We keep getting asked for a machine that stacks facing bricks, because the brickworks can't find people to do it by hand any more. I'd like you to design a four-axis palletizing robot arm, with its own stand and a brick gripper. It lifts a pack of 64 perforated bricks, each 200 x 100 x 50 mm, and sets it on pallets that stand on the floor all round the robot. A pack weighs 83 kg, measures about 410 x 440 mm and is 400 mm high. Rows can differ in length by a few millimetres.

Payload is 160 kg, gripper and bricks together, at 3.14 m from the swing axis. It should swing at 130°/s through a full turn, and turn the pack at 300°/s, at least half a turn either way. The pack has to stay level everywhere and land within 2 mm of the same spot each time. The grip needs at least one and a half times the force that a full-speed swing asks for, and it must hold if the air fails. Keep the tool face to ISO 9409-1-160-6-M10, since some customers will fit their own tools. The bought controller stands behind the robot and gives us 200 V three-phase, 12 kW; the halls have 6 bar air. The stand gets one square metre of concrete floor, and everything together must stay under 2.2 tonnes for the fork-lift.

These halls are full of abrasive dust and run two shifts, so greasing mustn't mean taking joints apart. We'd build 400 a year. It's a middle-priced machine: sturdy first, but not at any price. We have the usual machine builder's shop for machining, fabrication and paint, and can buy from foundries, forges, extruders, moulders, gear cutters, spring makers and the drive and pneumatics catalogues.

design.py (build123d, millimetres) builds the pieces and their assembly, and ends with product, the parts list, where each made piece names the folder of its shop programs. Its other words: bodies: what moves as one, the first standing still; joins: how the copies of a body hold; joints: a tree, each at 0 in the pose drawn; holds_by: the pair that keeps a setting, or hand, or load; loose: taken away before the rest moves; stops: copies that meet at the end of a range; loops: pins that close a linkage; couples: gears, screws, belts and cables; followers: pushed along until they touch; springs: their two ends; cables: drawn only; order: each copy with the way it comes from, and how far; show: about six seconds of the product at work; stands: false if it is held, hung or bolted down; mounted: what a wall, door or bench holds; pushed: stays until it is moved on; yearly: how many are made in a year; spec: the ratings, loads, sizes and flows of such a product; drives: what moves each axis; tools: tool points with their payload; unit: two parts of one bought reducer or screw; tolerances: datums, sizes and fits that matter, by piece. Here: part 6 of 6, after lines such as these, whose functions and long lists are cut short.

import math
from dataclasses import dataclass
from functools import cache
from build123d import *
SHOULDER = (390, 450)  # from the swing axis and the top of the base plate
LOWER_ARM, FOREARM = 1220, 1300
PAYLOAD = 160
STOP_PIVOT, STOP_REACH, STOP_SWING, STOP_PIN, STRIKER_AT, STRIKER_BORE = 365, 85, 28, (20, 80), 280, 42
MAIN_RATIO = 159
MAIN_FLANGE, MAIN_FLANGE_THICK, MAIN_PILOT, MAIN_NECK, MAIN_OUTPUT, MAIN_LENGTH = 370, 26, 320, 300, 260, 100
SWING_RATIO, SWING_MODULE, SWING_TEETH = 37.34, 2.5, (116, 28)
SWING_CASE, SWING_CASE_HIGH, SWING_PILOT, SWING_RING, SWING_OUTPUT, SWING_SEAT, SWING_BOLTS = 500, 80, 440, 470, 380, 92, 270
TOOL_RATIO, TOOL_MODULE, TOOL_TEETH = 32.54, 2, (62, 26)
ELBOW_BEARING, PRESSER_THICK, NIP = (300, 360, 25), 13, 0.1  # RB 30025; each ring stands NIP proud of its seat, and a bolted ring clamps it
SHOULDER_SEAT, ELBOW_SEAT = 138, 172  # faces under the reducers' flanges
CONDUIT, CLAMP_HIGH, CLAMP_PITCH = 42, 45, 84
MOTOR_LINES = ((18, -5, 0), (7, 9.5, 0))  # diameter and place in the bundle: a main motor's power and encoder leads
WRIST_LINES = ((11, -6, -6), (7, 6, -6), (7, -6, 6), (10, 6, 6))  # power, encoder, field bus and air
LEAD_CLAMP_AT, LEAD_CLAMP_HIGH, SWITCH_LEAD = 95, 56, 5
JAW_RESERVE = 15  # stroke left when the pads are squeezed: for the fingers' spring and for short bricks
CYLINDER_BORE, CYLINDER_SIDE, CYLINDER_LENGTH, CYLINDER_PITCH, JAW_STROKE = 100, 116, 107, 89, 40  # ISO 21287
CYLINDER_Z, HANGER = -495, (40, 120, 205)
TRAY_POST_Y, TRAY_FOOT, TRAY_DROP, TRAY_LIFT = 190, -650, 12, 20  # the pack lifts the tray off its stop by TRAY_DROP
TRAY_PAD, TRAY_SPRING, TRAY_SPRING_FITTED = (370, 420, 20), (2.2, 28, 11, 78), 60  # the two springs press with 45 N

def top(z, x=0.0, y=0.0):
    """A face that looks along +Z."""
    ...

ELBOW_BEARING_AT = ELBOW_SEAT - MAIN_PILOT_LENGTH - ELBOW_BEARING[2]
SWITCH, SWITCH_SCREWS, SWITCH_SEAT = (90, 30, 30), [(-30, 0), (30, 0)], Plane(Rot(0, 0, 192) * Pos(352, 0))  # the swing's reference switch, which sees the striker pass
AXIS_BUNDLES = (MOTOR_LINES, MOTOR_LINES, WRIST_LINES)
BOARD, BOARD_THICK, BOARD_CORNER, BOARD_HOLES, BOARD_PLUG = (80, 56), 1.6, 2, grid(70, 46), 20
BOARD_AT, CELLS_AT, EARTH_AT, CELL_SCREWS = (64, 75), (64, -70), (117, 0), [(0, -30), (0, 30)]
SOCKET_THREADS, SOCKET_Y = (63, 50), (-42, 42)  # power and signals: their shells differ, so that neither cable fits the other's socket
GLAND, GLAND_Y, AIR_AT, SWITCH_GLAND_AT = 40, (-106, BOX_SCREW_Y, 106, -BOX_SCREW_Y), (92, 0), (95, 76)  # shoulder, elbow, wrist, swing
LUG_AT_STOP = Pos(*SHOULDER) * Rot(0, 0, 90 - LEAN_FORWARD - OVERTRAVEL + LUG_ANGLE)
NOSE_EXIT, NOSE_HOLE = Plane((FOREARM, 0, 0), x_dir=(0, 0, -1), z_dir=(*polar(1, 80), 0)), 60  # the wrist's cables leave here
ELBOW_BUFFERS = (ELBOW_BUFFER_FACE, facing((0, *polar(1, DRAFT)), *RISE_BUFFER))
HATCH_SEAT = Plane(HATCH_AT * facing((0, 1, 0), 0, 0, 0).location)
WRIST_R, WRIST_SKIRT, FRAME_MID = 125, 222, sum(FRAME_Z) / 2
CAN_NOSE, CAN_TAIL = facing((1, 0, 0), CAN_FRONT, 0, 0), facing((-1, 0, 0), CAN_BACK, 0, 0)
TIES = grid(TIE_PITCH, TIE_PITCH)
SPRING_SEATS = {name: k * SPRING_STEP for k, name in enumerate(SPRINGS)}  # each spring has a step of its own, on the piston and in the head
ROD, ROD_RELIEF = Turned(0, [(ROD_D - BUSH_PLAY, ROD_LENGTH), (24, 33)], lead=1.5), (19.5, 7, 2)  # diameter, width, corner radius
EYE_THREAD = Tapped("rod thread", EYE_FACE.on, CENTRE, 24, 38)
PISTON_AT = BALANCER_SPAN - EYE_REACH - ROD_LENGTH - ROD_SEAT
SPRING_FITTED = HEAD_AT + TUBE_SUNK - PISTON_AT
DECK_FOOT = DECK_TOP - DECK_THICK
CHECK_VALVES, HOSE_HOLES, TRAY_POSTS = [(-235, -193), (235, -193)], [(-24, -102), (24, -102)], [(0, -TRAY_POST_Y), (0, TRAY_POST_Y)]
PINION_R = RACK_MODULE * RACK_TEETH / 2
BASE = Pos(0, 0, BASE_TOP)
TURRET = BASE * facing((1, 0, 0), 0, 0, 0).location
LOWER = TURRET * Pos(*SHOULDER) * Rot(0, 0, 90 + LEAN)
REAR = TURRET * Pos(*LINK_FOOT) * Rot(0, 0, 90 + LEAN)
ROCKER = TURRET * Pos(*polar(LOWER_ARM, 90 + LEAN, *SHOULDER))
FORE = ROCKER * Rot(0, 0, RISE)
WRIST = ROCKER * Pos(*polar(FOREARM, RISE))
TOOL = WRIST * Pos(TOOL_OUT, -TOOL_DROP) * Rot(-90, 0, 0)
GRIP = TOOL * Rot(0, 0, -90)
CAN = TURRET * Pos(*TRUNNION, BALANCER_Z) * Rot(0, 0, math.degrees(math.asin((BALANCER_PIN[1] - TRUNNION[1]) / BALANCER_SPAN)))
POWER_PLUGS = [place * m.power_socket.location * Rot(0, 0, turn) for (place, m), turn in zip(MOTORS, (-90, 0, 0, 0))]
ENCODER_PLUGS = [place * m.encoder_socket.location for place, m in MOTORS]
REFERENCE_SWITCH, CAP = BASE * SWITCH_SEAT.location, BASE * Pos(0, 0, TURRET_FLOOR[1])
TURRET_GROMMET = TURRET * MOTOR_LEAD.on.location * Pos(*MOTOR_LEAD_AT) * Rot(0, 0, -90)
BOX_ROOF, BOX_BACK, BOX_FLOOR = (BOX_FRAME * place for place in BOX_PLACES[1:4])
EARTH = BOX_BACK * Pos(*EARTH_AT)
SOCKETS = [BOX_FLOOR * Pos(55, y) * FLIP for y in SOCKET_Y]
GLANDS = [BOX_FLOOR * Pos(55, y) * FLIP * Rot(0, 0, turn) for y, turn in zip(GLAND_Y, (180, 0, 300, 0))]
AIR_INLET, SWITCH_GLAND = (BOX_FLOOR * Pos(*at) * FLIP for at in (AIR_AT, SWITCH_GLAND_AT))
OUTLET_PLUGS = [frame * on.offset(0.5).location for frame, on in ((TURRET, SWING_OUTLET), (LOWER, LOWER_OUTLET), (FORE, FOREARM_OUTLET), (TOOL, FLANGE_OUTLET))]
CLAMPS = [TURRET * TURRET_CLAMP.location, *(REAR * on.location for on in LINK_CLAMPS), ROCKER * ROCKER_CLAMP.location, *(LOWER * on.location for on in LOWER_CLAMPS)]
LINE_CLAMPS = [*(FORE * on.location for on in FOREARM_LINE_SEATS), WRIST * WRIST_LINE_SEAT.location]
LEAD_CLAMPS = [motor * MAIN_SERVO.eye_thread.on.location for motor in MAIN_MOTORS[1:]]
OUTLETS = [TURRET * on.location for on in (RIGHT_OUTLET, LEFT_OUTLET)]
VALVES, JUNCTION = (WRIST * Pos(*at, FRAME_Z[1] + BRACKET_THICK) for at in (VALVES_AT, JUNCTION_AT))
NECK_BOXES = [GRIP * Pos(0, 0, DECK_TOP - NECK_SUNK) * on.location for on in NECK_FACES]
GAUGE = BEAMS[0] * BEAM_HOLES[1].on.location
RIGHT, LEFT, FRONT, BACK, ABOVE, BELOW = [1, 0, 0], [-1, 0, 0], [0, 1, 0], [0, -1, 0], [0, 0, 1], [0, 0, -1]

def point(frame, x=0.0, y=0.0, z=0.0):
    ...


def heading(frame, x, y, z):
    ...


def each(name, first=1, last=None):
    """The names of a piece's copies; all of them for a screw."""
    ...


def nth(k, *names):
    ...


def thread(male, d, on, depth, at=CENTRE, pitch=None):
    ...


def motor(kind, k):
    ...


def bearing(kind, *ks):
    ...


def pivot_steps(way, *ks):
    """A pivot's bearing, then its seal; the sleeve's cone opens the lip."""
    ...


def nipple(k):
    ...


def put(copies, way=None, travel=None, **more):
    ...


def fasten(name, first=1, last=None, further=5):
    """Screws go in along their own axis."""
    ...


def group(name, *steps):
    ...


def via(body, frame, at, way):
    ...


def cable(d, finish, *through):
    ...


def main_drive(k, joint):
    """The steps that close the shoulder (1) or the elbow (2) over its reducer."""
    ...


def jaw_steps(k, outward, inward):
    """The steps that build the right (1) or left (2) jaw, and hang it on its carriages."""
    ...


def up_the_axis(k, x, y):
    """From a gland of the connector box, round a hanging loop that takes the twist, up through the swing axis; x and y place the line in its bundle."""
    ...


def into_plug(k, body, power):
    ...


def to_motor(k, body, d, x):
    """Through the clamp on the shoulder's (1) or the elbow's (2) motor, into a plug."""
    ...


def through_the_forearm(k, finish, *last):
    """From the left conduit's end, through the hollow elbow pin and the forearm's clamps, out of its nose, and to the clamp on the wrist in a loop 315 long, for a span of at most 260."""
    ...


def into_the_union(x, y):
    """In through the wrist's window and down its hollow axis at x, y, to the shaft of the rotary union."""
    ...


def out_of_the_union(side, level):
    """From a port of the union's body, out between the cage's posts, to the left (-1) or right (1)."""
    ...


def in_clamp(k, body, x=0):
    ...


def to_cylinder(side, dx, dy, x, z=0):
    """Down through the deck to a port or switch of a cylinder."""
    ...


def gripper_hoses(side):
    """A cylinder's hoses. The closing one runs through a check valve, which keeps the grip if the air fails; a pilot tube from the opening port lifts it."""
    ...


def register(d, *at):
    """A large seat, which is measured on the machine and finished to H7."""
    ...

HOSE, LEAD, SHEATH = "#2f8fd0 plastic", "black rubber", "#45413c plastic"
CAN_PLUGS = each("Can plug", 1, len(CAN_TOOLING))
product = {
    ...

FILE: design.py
    "couples": [
        {"follows": "swing gear", "drive": "swing", "ratio": SWING_RATIO, "between": ["Swing reducer input-1", "Swing reducer output-1"], "unit": True},
        {"follows": "swing rotor", "drive": "swing gear", "ratio": -SWING_TEETH[0] / SWING_TEETH[1], "between": ["Swing pinion-1", "Swing gear-1"]},
        {"follows": "shoulder rotor", "drive": "shoulder", "ratio": MAIN_RATIO, "between": ["Main reducer input gear-1", "Main reducer output-1"], "unit": True},
        {"follows": "elbow rotor", "drive": "elbow", "ratio": MAIN_RATIO, "between": ["Main reducer input gear-2", "Main reducer output-2"], "unit": True},
        {"follows": "wrist gear", "drive": "tool turn", "ratio": TOOL_RATIO, "between": ["Wrist reducer input-1", "Wrist reducer output-1"], "unit": True},
        {"follows": "wrist rotor", "drive": "wrist gear", "ratio": -TOOL_TEETH[0] / TOOL_TEETH[1], "between": ["Wrist pinion-1", "Wrist gear-1"]},
        {"follows": "jaw pinion", "drive": "right jaw", "ratio": math.degrees(1 / PINION_R), "between": ["Jaw pinion-1", "Jaw rack-1"], "unit": True},
        {"follows": "left jaw", "drive": "jaw pinion", "ratio": math.radians(PINION_R), "between": ["Jaw rack-2", "Jaw pinion-1"], "unit": True},
    ],
    "followers": [{"joint": "stop dog", "between": ["Stop dog-1", "Stop striker-1"], "pushed": True}],
    "stops": [{"joint": f"{side} jaw", "at": at, "between": nth(k, "Cylinder rod", "Cylinder body")} for k, side in ((1, "right"), (2, "left")) for at in (-JAW_RESERVE, JAW_STROKE - JAW_RESERVE)]
    + [{"joint": "stop dog", "at": at, "between": ["Stop dog-1", "Stop block-1"]} for at in (STOP_SWING, -STOP_SWING)]
    + [{"joint": "hold-down", "at": at, "between": [f"{name} washer-1", "Post guide-1"]} for name, at in (("Stop", -TRAY_DROP), ("Seat", TRAY_LIFT))],
    "springs": [{"copy": f"{name}-1", "from": ["balancer rod", point(CAN, PISTON_AT + at)], "to": ["balancer", point(CAN, PISTON_AT + at + SPRING_FITTED)]} for name, at in SPRING_SEATS.items()]
    + [{"copy": f"Tray spring-{k}", "from": ["hold-down", point(GRIP, *at, DECK_FOOT - TRAY_SPRING_FITTED)], "to": ["tool", point(GRIP, *at, DECK_FOOT)]} for k, at in enumerate(TRAY_POSTS, 1)],
    "drives": [  # the reducers set the ratings; motor torque x ratio x 0.8 lies above them; the balancer's help at the shoulder is not counted
        {"joint": "swing", "by": ["Main motor stator-1", "Main motor rotor-1"], "rated": 4900, "peak": 12250, "speed": 130, "brake": True},
        {"joint": "shoulder", "by": ["Main motor stator-2", "Main motor rotor-2"], "rated": 4900, "peak": 12250, "speed": 130, "brake": True},
        {"joint": "elbow", "by": ["Main motor stator-3", "Main motor rotor-3"], "rated": 4900, "peak": 12250, "speed": 135, "brake": True},
        {"joint": "tool turn", "by": ["Wrist motor stator-1", "Wrist motor rotor-1"], "rated": 490, "peak": 1225, "speed": 300, "brake": True},
        *[{"joint": f"{side} jaw", "by": nth(k, "Cylinder body", "Cylinder rod"), "rated": 3750, "peak": 4050, "speed": 100} for k, side in ((1, "right"), (2, "left"))],  # closing, at 5.5 bar
    ],
    "tools": [{"on": "Tool flange-1", "at": point(TOOL), "payload_kg": PAYLOAD}],
    # The controller's cabinet holds the amplifiers, the stop circuit with its contactors, and all supplies; its two cables plug into the connector box.
    # 200 V three-phase: an amplifier for each motor, through the panel socket and the four power leads, with earth. Main axes: 50 A, 130 A peak, on 10 mm2;
    # at 0.83 N m/A their rated torque takes 48 A and their peak 119 A. Wrist: 15 A, 40 A peak, on 2.5 mm2; it takes 10 A and 24 A.
    # 90 V DC, 0.5 A each: the brake outputs, on two more cores of each power lead; a stop opens the contactors and drops the brakes.
    # The panel socket has 12 phase and 8 brake cores, the four motors' earth cores and the lead of the box's earth stud on its 25 contacts.
    # 5 V, 0.3 A each: the encoders and their serial links, through the signal socket and the four encoder leads.
    # 6 V, 1 mA: the cells, through the backup board's fuse and diodes, to the backup cores of the encoder leads.
    # 24 V, 2 A, and field bus: signal socket, junction box, valve island, slip ring, sensor boxes and the cylinders' reed switches.
    # 24 V, 15 mA: the swing's reference switch, to an input of the controller. The signal socket has 40 encoder, 4 bus and 3 switch cores on its 52 contacts.
    # Air: 6 bar at the inlet, set to 5.5 bar by the valve island's regulator; one valve works both cylinders, through the rotary union's two ways.
    # Each lead is threaded from its motor's end, with its plug on; its bare crimp contacts go ahead, and snap into their socket last.
    "cables": [
        *[cable(d, LEAD, via("base", socket, (lines[n][1], 0, -12), BELOW), via("base", BOX_FLOOR, (55 + lines[n][1], (y + gland_y) / 2, 12 + abs(y - gland_y) / 2), (0, gland_y - y, 0)),
                via("base", gland, (*lines[n][1:], -12), ABOVE))
          for n, (socket, y, d) in enumerate(zip(SOCKETS, SOCKET_Y, (9, 6))) for gland, gland_y, lines in zip(GLANDS, GLAND_Y, (*AXIS_BUNDLES, MOTOR_LINES))],
        cable(10, HOSE, via("base", AIR_INLET, (0, 0, -8), BELOW), via("base", BOX_FLOOR, (78, GLAND_Y[2] / 2, 62), (-0.3, 1, 0)), via("base", GLANDS[2], (*WRIST_LINES[3][1:], -12), ABOVE)),
        cable(3, LEAD, via("base", SOCKETS[1], (16, 0, -12), BELOW), via("base", BOX_FLOOR, (83, 59, 34), (0.6, 0.8, 0)), via("base", SWITCH_GLAND, (0, 0, -12), ABOVE)),
        cable(3, LEAD, via("base", BOX_BACK * Pos(*CELLS_AT), (0, 64, 7), FRONT), via("base", BOX_BACK * Pos(*BOARD_AT), (0, -40, 36), FRONT), via("base", BOX_BACK * Pos(*BOARD_AT), (0, -BOARD_PLUG, 10), BELOW)),
        cable(5, LEAD, via("base", BOX_BACK * Pos(*BOARD_AT), (0, BOARD_PLUG, 10), ABOVE), via("base", SOCKETS[1], (-8, 0, -12), ABOVE)),
        cable(5, "#8fb534 plastic", via("base", SOCKETS[0], (-20, 10, -12), BELOW), via("base", EARTH, (0, -7, 5), FRONT)),
        # reference switch
        cable(SWITCH_LEAD, LEAD, *(via("base", SWITCH_GLAND, (0, 0, z), ABOVE) for z in (-10, 30)), via("base", BASE, (-375, -170, -285), BACK), via("base", BASE, (-422, -300, -25), (-0.2, 0, 1)),
              via("base", BASE, (-395, -298, 1), RIGHT), via("base", BASE, (-300, -262, 0), (0.7, 0.7, 0)), via("base", BASE, (-275, -182, 1), FRONT), via("base", REFERENCE_SWITCH, (-20, SWITCH[1] / 2, 12), BACK)),
        # swing motor
        *[cable(d, LEAD, *(via("base", GLANDS[3], (x, y, z), ABOVE) for z in (-10, 120)), via("base", BASE, (-200, 170 + x, -450 - x), RIGHT), *last, into_plug(0, "base", not last))
          for (d, x, y), last in zip(MOTOR_LINES, ([], [via("base", BASE, (110, 170, -400), (1, -0.2, 0.4))]))],
        # shoulder motor
        *[cable(d, LEAD, *up_the_axis(0, x, y), via("turret", TURRET, (36 + x, 232 - x, 72 - x), (0.5, 0.1, 0.85)), *(via("turret", TURRET_GROMMET, (x, y, z), ABOVE) for z in (-18, 4)),
                via("turret", TURRET, (228, 262 - x, 296), (0.96, 0.25, -0.1)), via("turret", TURRET, (335, 292 - x, 250), (0.96, 0.27, 0)), *to_motor(1, "turret", d, x)) for d, x, y in MOTOR_LINES],
        # elbow motor: through the conduit on the rear link, whose two free loops are 700 long; their clamps come at most 630 and 600 apart
        *[cable(d, LEAD, *up_the_axis(1, x, y), via("turret", TURRET, (-45 + x, 245, 80), (-0.45, 0.4, 0.8)), *(via("turret", OUTLETS[0], (x, y, z), ABOVE) for z in (-30, CLAMP_HIGH))) for d, x, y in MOTOR_LINES],

        cable(CONDUIT, SHEATH, via("turret", OUTLETS[0], (0, 0, CLAMP_HIGH), FRONT), in_clamp(0, "turret"), via("turret", TURRET, (-120, 640, 295), (-0.4, 0.9, 0.16)),
              via("rear link", REAR, (153, 138, 393), (0.96, 0.26, -0.1)), in_clamp(1, "rear link"), via("rear link", REAR, (630, 112, 292), RIGHT), in_clamp(2, "rear link"),
              via("rear link", REAR, (1115, 183, 343), (0.96, -0.27, 0.04)), via("rocker", ROCKER, (-440, 260, 288), (0.9, -0.3, -0.3)), in_clamp(3, "rocker"), in_clamp(3, "rocker", 30)),
        *[cable(d, LEAD, via("rocker", CLAMPS[3], (30, -x, CLAMP_HIGH), RIGHT), via("rocker", ROCKER, (-240 - x, 70 - x, 270), (0.4, -0.9, -0.2)), *to_motor(2, "rocker", d, x)) for d, x, _ in MOTOR_LINES],
        # wrist and gripper: through the conduit on the lower arm, whose free loop is 880 long for a span of at most 755, then inside the forearm
        *[cable(d, finish, *up_the_axis(2, x, y), via("turret", TURRET, (22 - x, 208 + y / 2, -60), (0.5, 0, -0.85)), *(via("turret", OUTLETS[1], (x, y, z), ABOVE) for z in (-40, CLAMP_HIGH)))
          for (d, x, y), finish in zip(WRIST_LINES, (LEAD, LEAD, LEAD, HOSE))],
        cable(CONDUIT, SHEATH, via("turret", OUTLETS[1], (0, 0, CLAMP_HIGH), FRONT), via("turret", OUTLETS[1], (0, 70, CLAMP_HIGH), FRONT), via("turret", TURRET, (275, 425, -410), (0.98, 0.17, -0.12)),
              via("lower arm", LOWER, (120, -105, -370), (0.83, -0.31, 0.46)), in_clamp(4, "lower arm"), in_clamp(5, "lower arm"), via("lower arm", LOWER, (LOWER_ARM - 205, 0, -280), RIGHT),
              via("lower arm", LOWER, (LOWER_ARM - 150, 0, -280), RIGHT)),
        through_the_forearm(0, LEAD, via("wrist", WRIST, (280, -80, -104), (1, 0, -0.15)), into_plug(3, "wrist", True)),
        through_the_forearm(1, LEAD, via("wrist", WRIST, (250, -44, -102), RIGHT), via("wrist", WRIST, (285, 20, -112), (0.15, 1, -0.3)), into_plug(3, "wrist", False)),
        through_the_forearm(2, LEAD, via("wrist", WRIST, (205, -55, -35), ABOVE), via("wrist", WRIST, (220, 70, FRAME_MID), (0.3, 0.5, 1)), via("wrist", WRIST, (280, 110, 176), (1, 0.8, 0.1)),
                            via("wrist", JUNCTION, (-25, -74, 28), FRONT)),
        through_the_forearm(3, HOSE, via("wrist", WRIST, (221, -60, -35), ABOVE), via("wrist", WRIST, (200, 110, FRAME_MID), (0.2, 0.6, 1)), via("wrist", WRIST, (265, 128, 184), (1, -0.4, 0.1)),
                            via("wrist", VALVES, (-25, 81, 28), BACK)),
        cable(6, LEAD, via("wrist", JUNCTION, (0, -74, 28), BACK), via("wrist", VALVES, (10, 81, 28), BACK)),
        cable(5, LEAD, via("wrist", JUNCTION, (25, -74, 28), BACK), via("wrist", WRIST, (320, 90, 225), (-1, -0.5, 0.2)), via("wrist", WRIST, (245, 10, 215), (-0.3, -1, -0.5)), *into_the_union(0, -8)),
        *[cable(8, HOSE, via("wrist", VALVES, (x, 0, 114), ABOVE), via("wrist", VALVES, ((x - 95) / 2, -8, 162 + x / 2), LEFT), *into_the_union(x / 4, 4)) for x in (-20, 20)],
        cable(5, LEAD, *out_of_the_union(1, 2), via("tool", GRIP, (60, -155, -270), (-0.3, 0.1, -1)), via("tool", GRIP, (40, -125, -298), (-0.5, 0.85, 0)), via("tool", NECK_BOXES[0], (25, -64, 19), FRONT)),
        cable(5, LEAD, via("tool", NECK_BOXES[0], (0, -64, 19), BACK), via("tool", GRIP, (88, -92, -318), (1, 1, 0)), via("tool", NECK_BOXES[1], (0, -64, 19), FRONT)),
        cable(4, LEAD, via("tool", NECK_BOXES[0], (-25, -64, 19), BACK), *to_cylinder(-1, 0, 9, 65, 25)),
        cable(4, LEAD, via("tool", NECK_BOXES[1], (-25, -64, 19), BACK), via("tool", GRIP, (86, -88, -305), (-1, -0.7, -0.2)), *to_cylinder(1, 0, 9, 65, 25)),
        *gripper_hoses(-1), *gripper_hoses(1),
        cable(4, HOSE, via("tool", GAUGE, (0, 0, -14), BELOW), via("tool", GAUGE, (25, 0, -34), RIGHT), via("tool", GRIP, (-70, -231, -440), (1, 0, -0.3)), via("tool", GRIP, (-40, -160, -490), (0, 1, -0.3)),
              via("tool", GRIP, (-100, -CYLINDER_SIDE / 2, CYLINDER_Z - 7), FRONT)),
    ],
    "order": [
        put("Floor plate-1"), put(each("Stand column", 1, 4), ABOVE, 50), put(each("Column cap", 1, 4), ABOVE, 50), put(each("Floor anchor", 1, 8), ABOVE, 60),
        # swing axis; the gear case and the harness cap are set on liquid gasket, which is no piece
        put("Base plate-1", ABOVE, 100), fasten("Base screw"), put("Swing case O-ring-1", ABOVE, 30), put(["Swing case dowel-1", *each("Stop dowel", 1, 3)], ABOVE, 30),
        put(nth(1, "Swing reducer case", "Swing reducer output", "Swing reducer input"), ABOVE, 100), fasten("Swing ring screw"), put("Swing output O-ring-1", ABOVE, 30),
        put("Dog spacer-1", ABOVE, 80), put("Stop dog-1", ABOVE, 80), put("Stop block-1", ABOVE, 100), fasten("Stop screw"), put("Reference switch-1", ABOVE, 30), fasten("Switch screw"),
        group("turret", put("Turret-1"), put("Stop striker-1", BELOW, 70), put("Swing output dowel-1", BELOW, 30), put("Outlet plug-1", ABOVE, 20), put("Reducer case dowel-1", RIGHT, 130),
              put("Shoulder buffer-1", heading(TURRET * LUG_AT_STOP, 0, 1, 0), 60), put("Shoulder buffer-2", ABOVE, 60), put("Turret grommet-1", RIGHT, 40),
              *pivot_steps(LEFT, 1), put("Cone spacer-1", RIGHT, 60), *pivot_steps(RIGHT, 2), nipple(9)),
        put("@turret", ABOVE, 150), fasten("Swing output screw", further=100), put("Swing gear-1", BELOW, 100), fasten("Swing gear screw", further=50), put(bearing("Swing gear", 1), BELOW, 40), put("Gear case dowel-1", BELOW, 30),
        group("swing gear case", put("Swing gear case-1"), put("Swing cable tube-1", ABOVE, 60)), put("@swing gear case", BELOW, 260), fasten("Gear case screw", further=30),
        put("Swing shaft seal-1", ABOVE, 40), put("Cable liner-1", ABOVE, 250), group("harness cap", put("Harness cap-1"), put("Axis gland-1", ABOVE, 30), put("Axis gland nut-1", BELOW, 30)),
        put("@harness cap", ABOVE, 50), fasten("Cap screw"),
        put("Grease nipple-1", BELOW, 30), fasten("Grease plug", 1, 2, 20), put("Main motor O-ring-1", BELOW, 30),
        group("swing motor", put([*motor("Main", 1), "Main motor rotor-1"]), put("Swing pinion-1", ABOVE, 80), put("Swing pinion washer-1", ABOVE, 30), fasten("Swing pinion screw")),
        put("@swing motor", BELOW, 120), fasten("Main motor screw", 1, 4, 280),
        # shoulder
        group("lower arm", put("Lower arm-1"), put(bearing("Support", 1), LEFT, 50), put(bearing("Elbow", 1), RIGHT, 60), put("Outer presser ring-1", RIGHT, 40), fasten("Outer presser screw"),
              put("Reducer output dowel-1", RIGHT, 70), put("Outlet plug-2", heading(OUTLET_PLUGS[1], 0, 0, 1), 20), nipple(10)),
        put("@lower arm", ABOVE, 700),
        group("shoulder reducer", put(nth(1, "Main reducer case", "Main reducer output")), put("Reducer output O-ring-1", LEFT, 20)), put("@shoulder reducer", RIGHT, 250), fasten("Reducer case screw", 1, 2),
        put("Support pin-1", LEFT, 120), fasten("Support pin screw", 1, 8), *main_drive(1, "shoulder"),
        # elbow
        group("rocker", put("Rocker-1"), *pivot_steps(LEFT, 3, 5), put(["Cone spacer-2", "Long cone spacer-1"], RIGHT, 120), *pivot_steps(RIGHT, 4, 6), nipple(11), nipple(12),
              put("Reducer case dowel-2", RIGHT, 60), put(nth(2, "Main reducer case", "Main reducer output"), RIGHT, 200), fasten("Reducer case screw", 3), put("Reducer output O-ring-2", LEFT, 20),
              put("Forward link-1", LEFT, 50), put("Rocker pin-1", LEFT, 160), put("Pin cap-1", RIGHT, 40), fasten("Pin end screw", 3, 3)),
        put("@rocker", RIGHT, 150), put("Inner presser ring-1", path=[[-60, 0, 0], [0, 0, 450]]), put(each("Inner presser screw"), path=[[-60, 0, 0], [0, 0, 450]]),
        group("forearm", put("Forearm-1"), put(bearing("Support", 2), LEFT, 50), *pivot_steps(LEFT, 9), *pivot_steps(RIGHT, 10),
              put(each("Line clamp", 1, 2), heading(LINE_CLAMPS[0], 0, 0, 1), 220), fasten("Line clamp screw", 1, 4, 180),
              put("Forearm grommet-1", heading(FORE, *NOSE_EXIT.z_dir), 50), *[put(f"Elbow buffer-{k}", heading(FORE, *on.z_dir), 40) for k, on in enumerate(ELBOW_BUFFERS, 1)],
              put("Reducer output dowel-2", RIGHT, 30), put("Outlet plug-3", heading(OUTLET_PLUGS[2], 0, 0, 1), 20)),
        put("@forearm", path=[[-7.5, 0, 0], heading(FORE, 1700, 0, 0)]), put("Support pin-2", LEFT, 150), fasten("Support pin screw", 9), *main_drive(2, "elbow"),
        # balancer: greased and closed in a press, its eye set with thread lock; a screw jack on the threads of the can's cover pushes the rod out until the pin enters, through the opening in the left cheek
        group("balancer rod", put("Balancer rod-1"), put("Spring plate-1", heading(CAN, -1, 0, 0), 60), fasten("Piston screw"), put("Spring guide-1", heading(CAN, 1, 0, 0), 900)),
        group("balancer tube", put("Balancer tube-1"), put("Balancer liner-1", heading(CAN, -1, 0, 0), 400)),
        group("balancer head", put("Balancer head-1"), put("Rod bush-1", heading(CAN, -1, 0, 0), 50), put("Rod wiper-1", heading(CAN, 1, 0, 0), 20)),
        group("rod eye", put("Rod eye-1"), put("Eye bush-1", RIGHT, 70)),
        group("balancer", put("Balancer can-1"), put(CAN_PLUGS, heading(CAN, -1, 0, 0), 20), *pivot_steps(LEFT, 11), *pivot_steps(RIGHT, 12),
              *[put(copies, heading(CAN, 1, 0, 0), 1000) for copies in ("@balancer tube", each("Tie rod", 1, 4), "@balancer rod", "Core spring-1", "Inner spring-1", "Outer spring-1", "@balancer head", each("Tie nut", 1, 4), "@rod eye")]),
        put("@balancer", heading(CAN, -1, 0, 0), 1000), put("Pin shim-1", RIGHT, 20), put("Pin shim-2", LEFT, 20), put("Stub pin-1", RIGHT, 100), put("Stub pin-2", LEFT, 100),
        fasten("Stub pin screw", 1, 8), fasten("Stub pin screw", 9, 16), nipple(5), nipple(6),
        put("Balancer pin-1", LEFT, 320), fasten("Balancer pin screw"), put("Can cover-1", heading(CAN, -1, 0, 0), 30), fasten("Can cover screw"), put("Vent plug-1", heading(CAN, -1, 0, 0), 20),
        # rear link
        put("Rear link-1", heading(REAR, 0.5, 0.866, 0), 500), put(each("Link pin", 1, 2), RIGHT, 150), fasten("Link pin screw"), put(each("Pin sleeve", 1, 2), LEFT, 35), fasten("Pin end screw", 1, 2),
        # wrist and forward link
        group("wrist motor", put([*motor("Wrist", 1), "Wrist motor rotor-1"]), put("Wrist pinion-1", BELOW, 50), put("Wrist pinion washer-1", BELOW, 20), fasten("Wrist pinion screw")),
        group("wrist drive", put(nth(1, "Wrist reducer case", "Wrist reducer output", "Wrist reducer input")), put("Wrist gear-1", ABOVE, 30), fasten("Wrist gear screw"), put(bearing("Wrist gear", 1), ABOVE, 30),
              put("Wrist case O-ring-1", ABOVE, 60), put("Wrist gear case-1", ABOVE, 80), fasten("Wrist case screw"), put("Wrist cable tube-1", ABOVE, 130), put("Wrist motor O-ring-1", ABOVE, 20),
              put("Grease nipple-4", ABOVE, 20), fasten("Grease plug", 9), put("@wrist motor", ABOVE, 80), fasten("Wrist motor screw")),
        group("tool flange", put("Tool flange-1"), put("Wrist shaft seal-1", ABOVE, 30), put("Tool dowel-1", BELOW, 30), put(["Flange dowel-1", "Grease way O-ring-1"], ABOVE, 30),
              put("Outlet plug-4", heading(OUTLET_PLUGS[3], 0, 0, 1), 20)),
        group("wrist", put("Wrist housing-1"), *pivot_steps(LEFT, 7), put("Cone spacer-3", RIGHT, 60), *pivot_steps(RIGHT, 8), nipple(13), put("Line clamp-3", RIGHT, 40), fasten("Line clamp screw", 5),
              put("@wrist drive", BELOW, 400), fasten("Wrist ring screw"),
              put("Wrist output O-ring-1", BELOW, 30), put("@tool flange", BELOW, 50), fasten("Flange screw")),
        put("@wrist", FRONT, 400), put("Pin shim-3", RIGHT, 50), put("Pin shim-4", LEFT, 50), put("Stub pin-3", RIGHT, 120), put("Stub pin-4", LEFT, 120), fasten("Stub pin screw", 17, 24), fasten("Stub pin screw", 25),
        nipple(7), nipple(8), put("Wrist cover-1", RIGHT, 30), put("Wrist cover-2", LEFT, 30), fasten("Wrist cover screw", 1, 3), fasten("Wrist cover screw", 4),
        put("Horn pin-1", LEFT, 130), put("Pin cap-2", RIGHT, 30), fasten("Pin end screw", 4),
        # harness and connector box
        put(each("Conduit clamp", 1, 4), RIGHT, 60), put(each("Conduit clamp", 5, 6), LEFT, 60), fasten("Clamp screw", 1, 8), fasten("Clamp screw", 9),
        put("Conduit elbow-1", RIGHT, 60), put("Conduit elbow-2", LEFT, 60), fasten("Outlet screw", 1, 4), fasten("Outlet screw", 5), put("Elbow cover-1", LEFT, 80), fasten("Elbow cover screw"),
        put("Forearm cover-1", heading(FORE, *HATCH_SEAT.z_dir), 30), fasten("Forearm cover screw"),
        *[put(f"{name}-{k + 1}", heading(place, 0, 0, 1), 20) for name, places in (("Power plug", POWER_PLUGS), ("Encoder plug", ENCODER_PLUGS), ("Lead clamp", LEAD_CLAMPS)) for k, place in enumerate(places)],
        group("connector box", put("Connector box-1"), put([*each("Standoff", 1, 4), *each("Cover standoff", 1, 8), *each("Box nut", 1, 2), "Earth stud-1"], RIGHT, 20),
              put("Box end-1", FRONT, 20), put("Box end-2", BACK, 20), put("Earth terminal-1", LEFT, 150), put("Earth nut-1", LEFT, 150)),
        put("@connector box", BELOW, 50), fasten("Box screw"),
        put([*each("Cable gland", 1, 3), *nth(1, "Panel socket", "Signal socket", "Wrist gland", "Switch gland", "Air inlet")], BELOW, 30),
        put([*each("Gland nut", 1, 4), *nth(1, "Socket nut", "Signal socket nut", "Switch gland nut", "Air inlet nut")], path=[[0, 0, 30], [-150, 0, 0]]),
        put("Backup board-1", LEFT, 150), fasten("Board screw"), put("Encoder backup cells-1", LEFT, 150), fasten("Battery screw"),
        group("box cover", put("Box cover-1"), put("Box gasket-1", RIGHT, 20)), put("@box cover", LEFT, 150), fasten("Box cover screw"),
        put("Valve bracket-1", RIGHT, 80), fasten("Bracket screw"), put(["Valve island-1", "Junction box-1"], RIGHT, 50), fasten("Unit screw", 1, 4),
        # gripper
        put("Gripper disc-1", BELOW, 50), put(each("Stack washer", 1, 6), BELOW, 20), fasten("Tool screw"), put(nth(1, "Rotary union body", "Rotary union shaft"), BELOW, 60), fasten("Union screw", further=100),
        group("cage", put("Cage plate-1"), put(each("Cage post", 1, 6), ABOVE, 30)), put("@cage", BELOW, 120), put(each("Stack washer", 7, 12), BELOW, 20), fasten("Post screw"),
        group("gripper frame", put("Gripper deck-1"), put(each("Gripper beam", 1, 2), BELOW, 50), fasten("Beam screw"), put(each("Beam nut", 1, 8), BELOW, 30),
              put("Pressure gauge-1", BACK, 30), put("Gauge nut-1", FRONT, 60), put("Cylinder hanger-1", BELOW, 30), fasten("Hanger screw"), put(each("Guide rail", 1, 2), BELOW, 50), fasten("Rail screw"),
              put("Pinion stud-1", BELOW, 30), fasten("Stud screw"), put(each("Post guide", 1, 2), ABOVE, 60), put(each("Check valve", 1, 2), ABOVE, 30), fasten("Unit screw", 9), put("Gripper neck-1", ABOVE, 30)),
        put("@gripper frame", BELOW, 100), put(each("Stack washer", 13, 16), BELOW, 20), fasten("Neck screw"), *jaw_steps(1, RIGHT, LEFT), *jaw_steps(2, LEFT, RIGHT),
        put("Jaw pinion-1", BELOW, 200), put("Pinion washer-1", BELOW, 200), fasten("Pinion screw"),
        group("hold-down", put("Hold-down tray-1"), put(each("Tray post", 1, 2), ABOVE, 60), fasten("Tray screw"), put("Tray pad-1", BELOW, 30),
              put(each("Seat washer", 1, 2), ABOVE, 160), put(each("Tray spring", 1, 2), ABOVE, 160)),
        put("@hold-down", BELOW, 800), put(each("Stop washer", 1, 2), ABOVE, 30), fasten("Tray post screw"),
        put("Sensor box-1", BACK, 100), put("Sensor box-2", RIGHT, 100), fasten("Unit screw", 5, 6, 100), fasten("Unit screw", 7, 8), put("Brick pack-1", BELOW, 450),
    ],
    "show": [
        {"move": {"swing": -70, "shoulder": 40, "elbow": -12, "tool turn": 70}, "seconds": 1.4},
        {"move": {"swing": -90, "shoulder": 80, "elbow": -48.7, "tool turn": 180}, "seconds": 1.2},
        {"move": {"right jaw": 24}, "seconds": 0.5},
        {"move": {"right jaw": 0}, "seconds": 0.5},
        {"move": {"swing": -20, "shoulder": 35, "elbow": -8, "tool turn": 60}, "seconds": 1.3},
        {"move": {"swing": 0, "shoulder": 0, "elbow": 0, "tool turn": 0}, "seconds": 1.1},
    ],
    "tolerances": {
        "Base plate": {"features": [register(SWING_PILOT, 0, 0, -3)]},
        "Turret": {"features": [register(SWING_OUTPUT, 0, SWING_SEAT - 3, 0), register(MAIN_PILOT, *SHOULDER, SHOULDER_SEAT - 10)]},
        "Lower arm": {"features": [register(ELBOW_BEARING[1], LOWER_ARM, 0, ELBOW_BEARING_AT + 10)]},
        "Rocker": {"features": [register(MAIN_PILOT, 0, 0, ELBOW_SEAT - 10)]},
        "together": [["Base plate", "Stop block"]],
    },
    "stands": False,
    "mounted": ["Floor plate-1", *each("Floor anchor", 1, 8)],
    "spec": {"grams": 1795000, "volts": 200, "watts": 12000},
}
product["pieces"]["Balancer rod"]["threads"] = thread(True, 24, top(ROD.end), 26)
product["pieces"]["Balancer can"]["threads"] = thread(False, 20, CAN_NOSE, 30, TIES)
product["pieces"]["Rod eye"]["threads"] = thread(False, 24, EYE_THREAD.on, EYE_THREAD.depth)
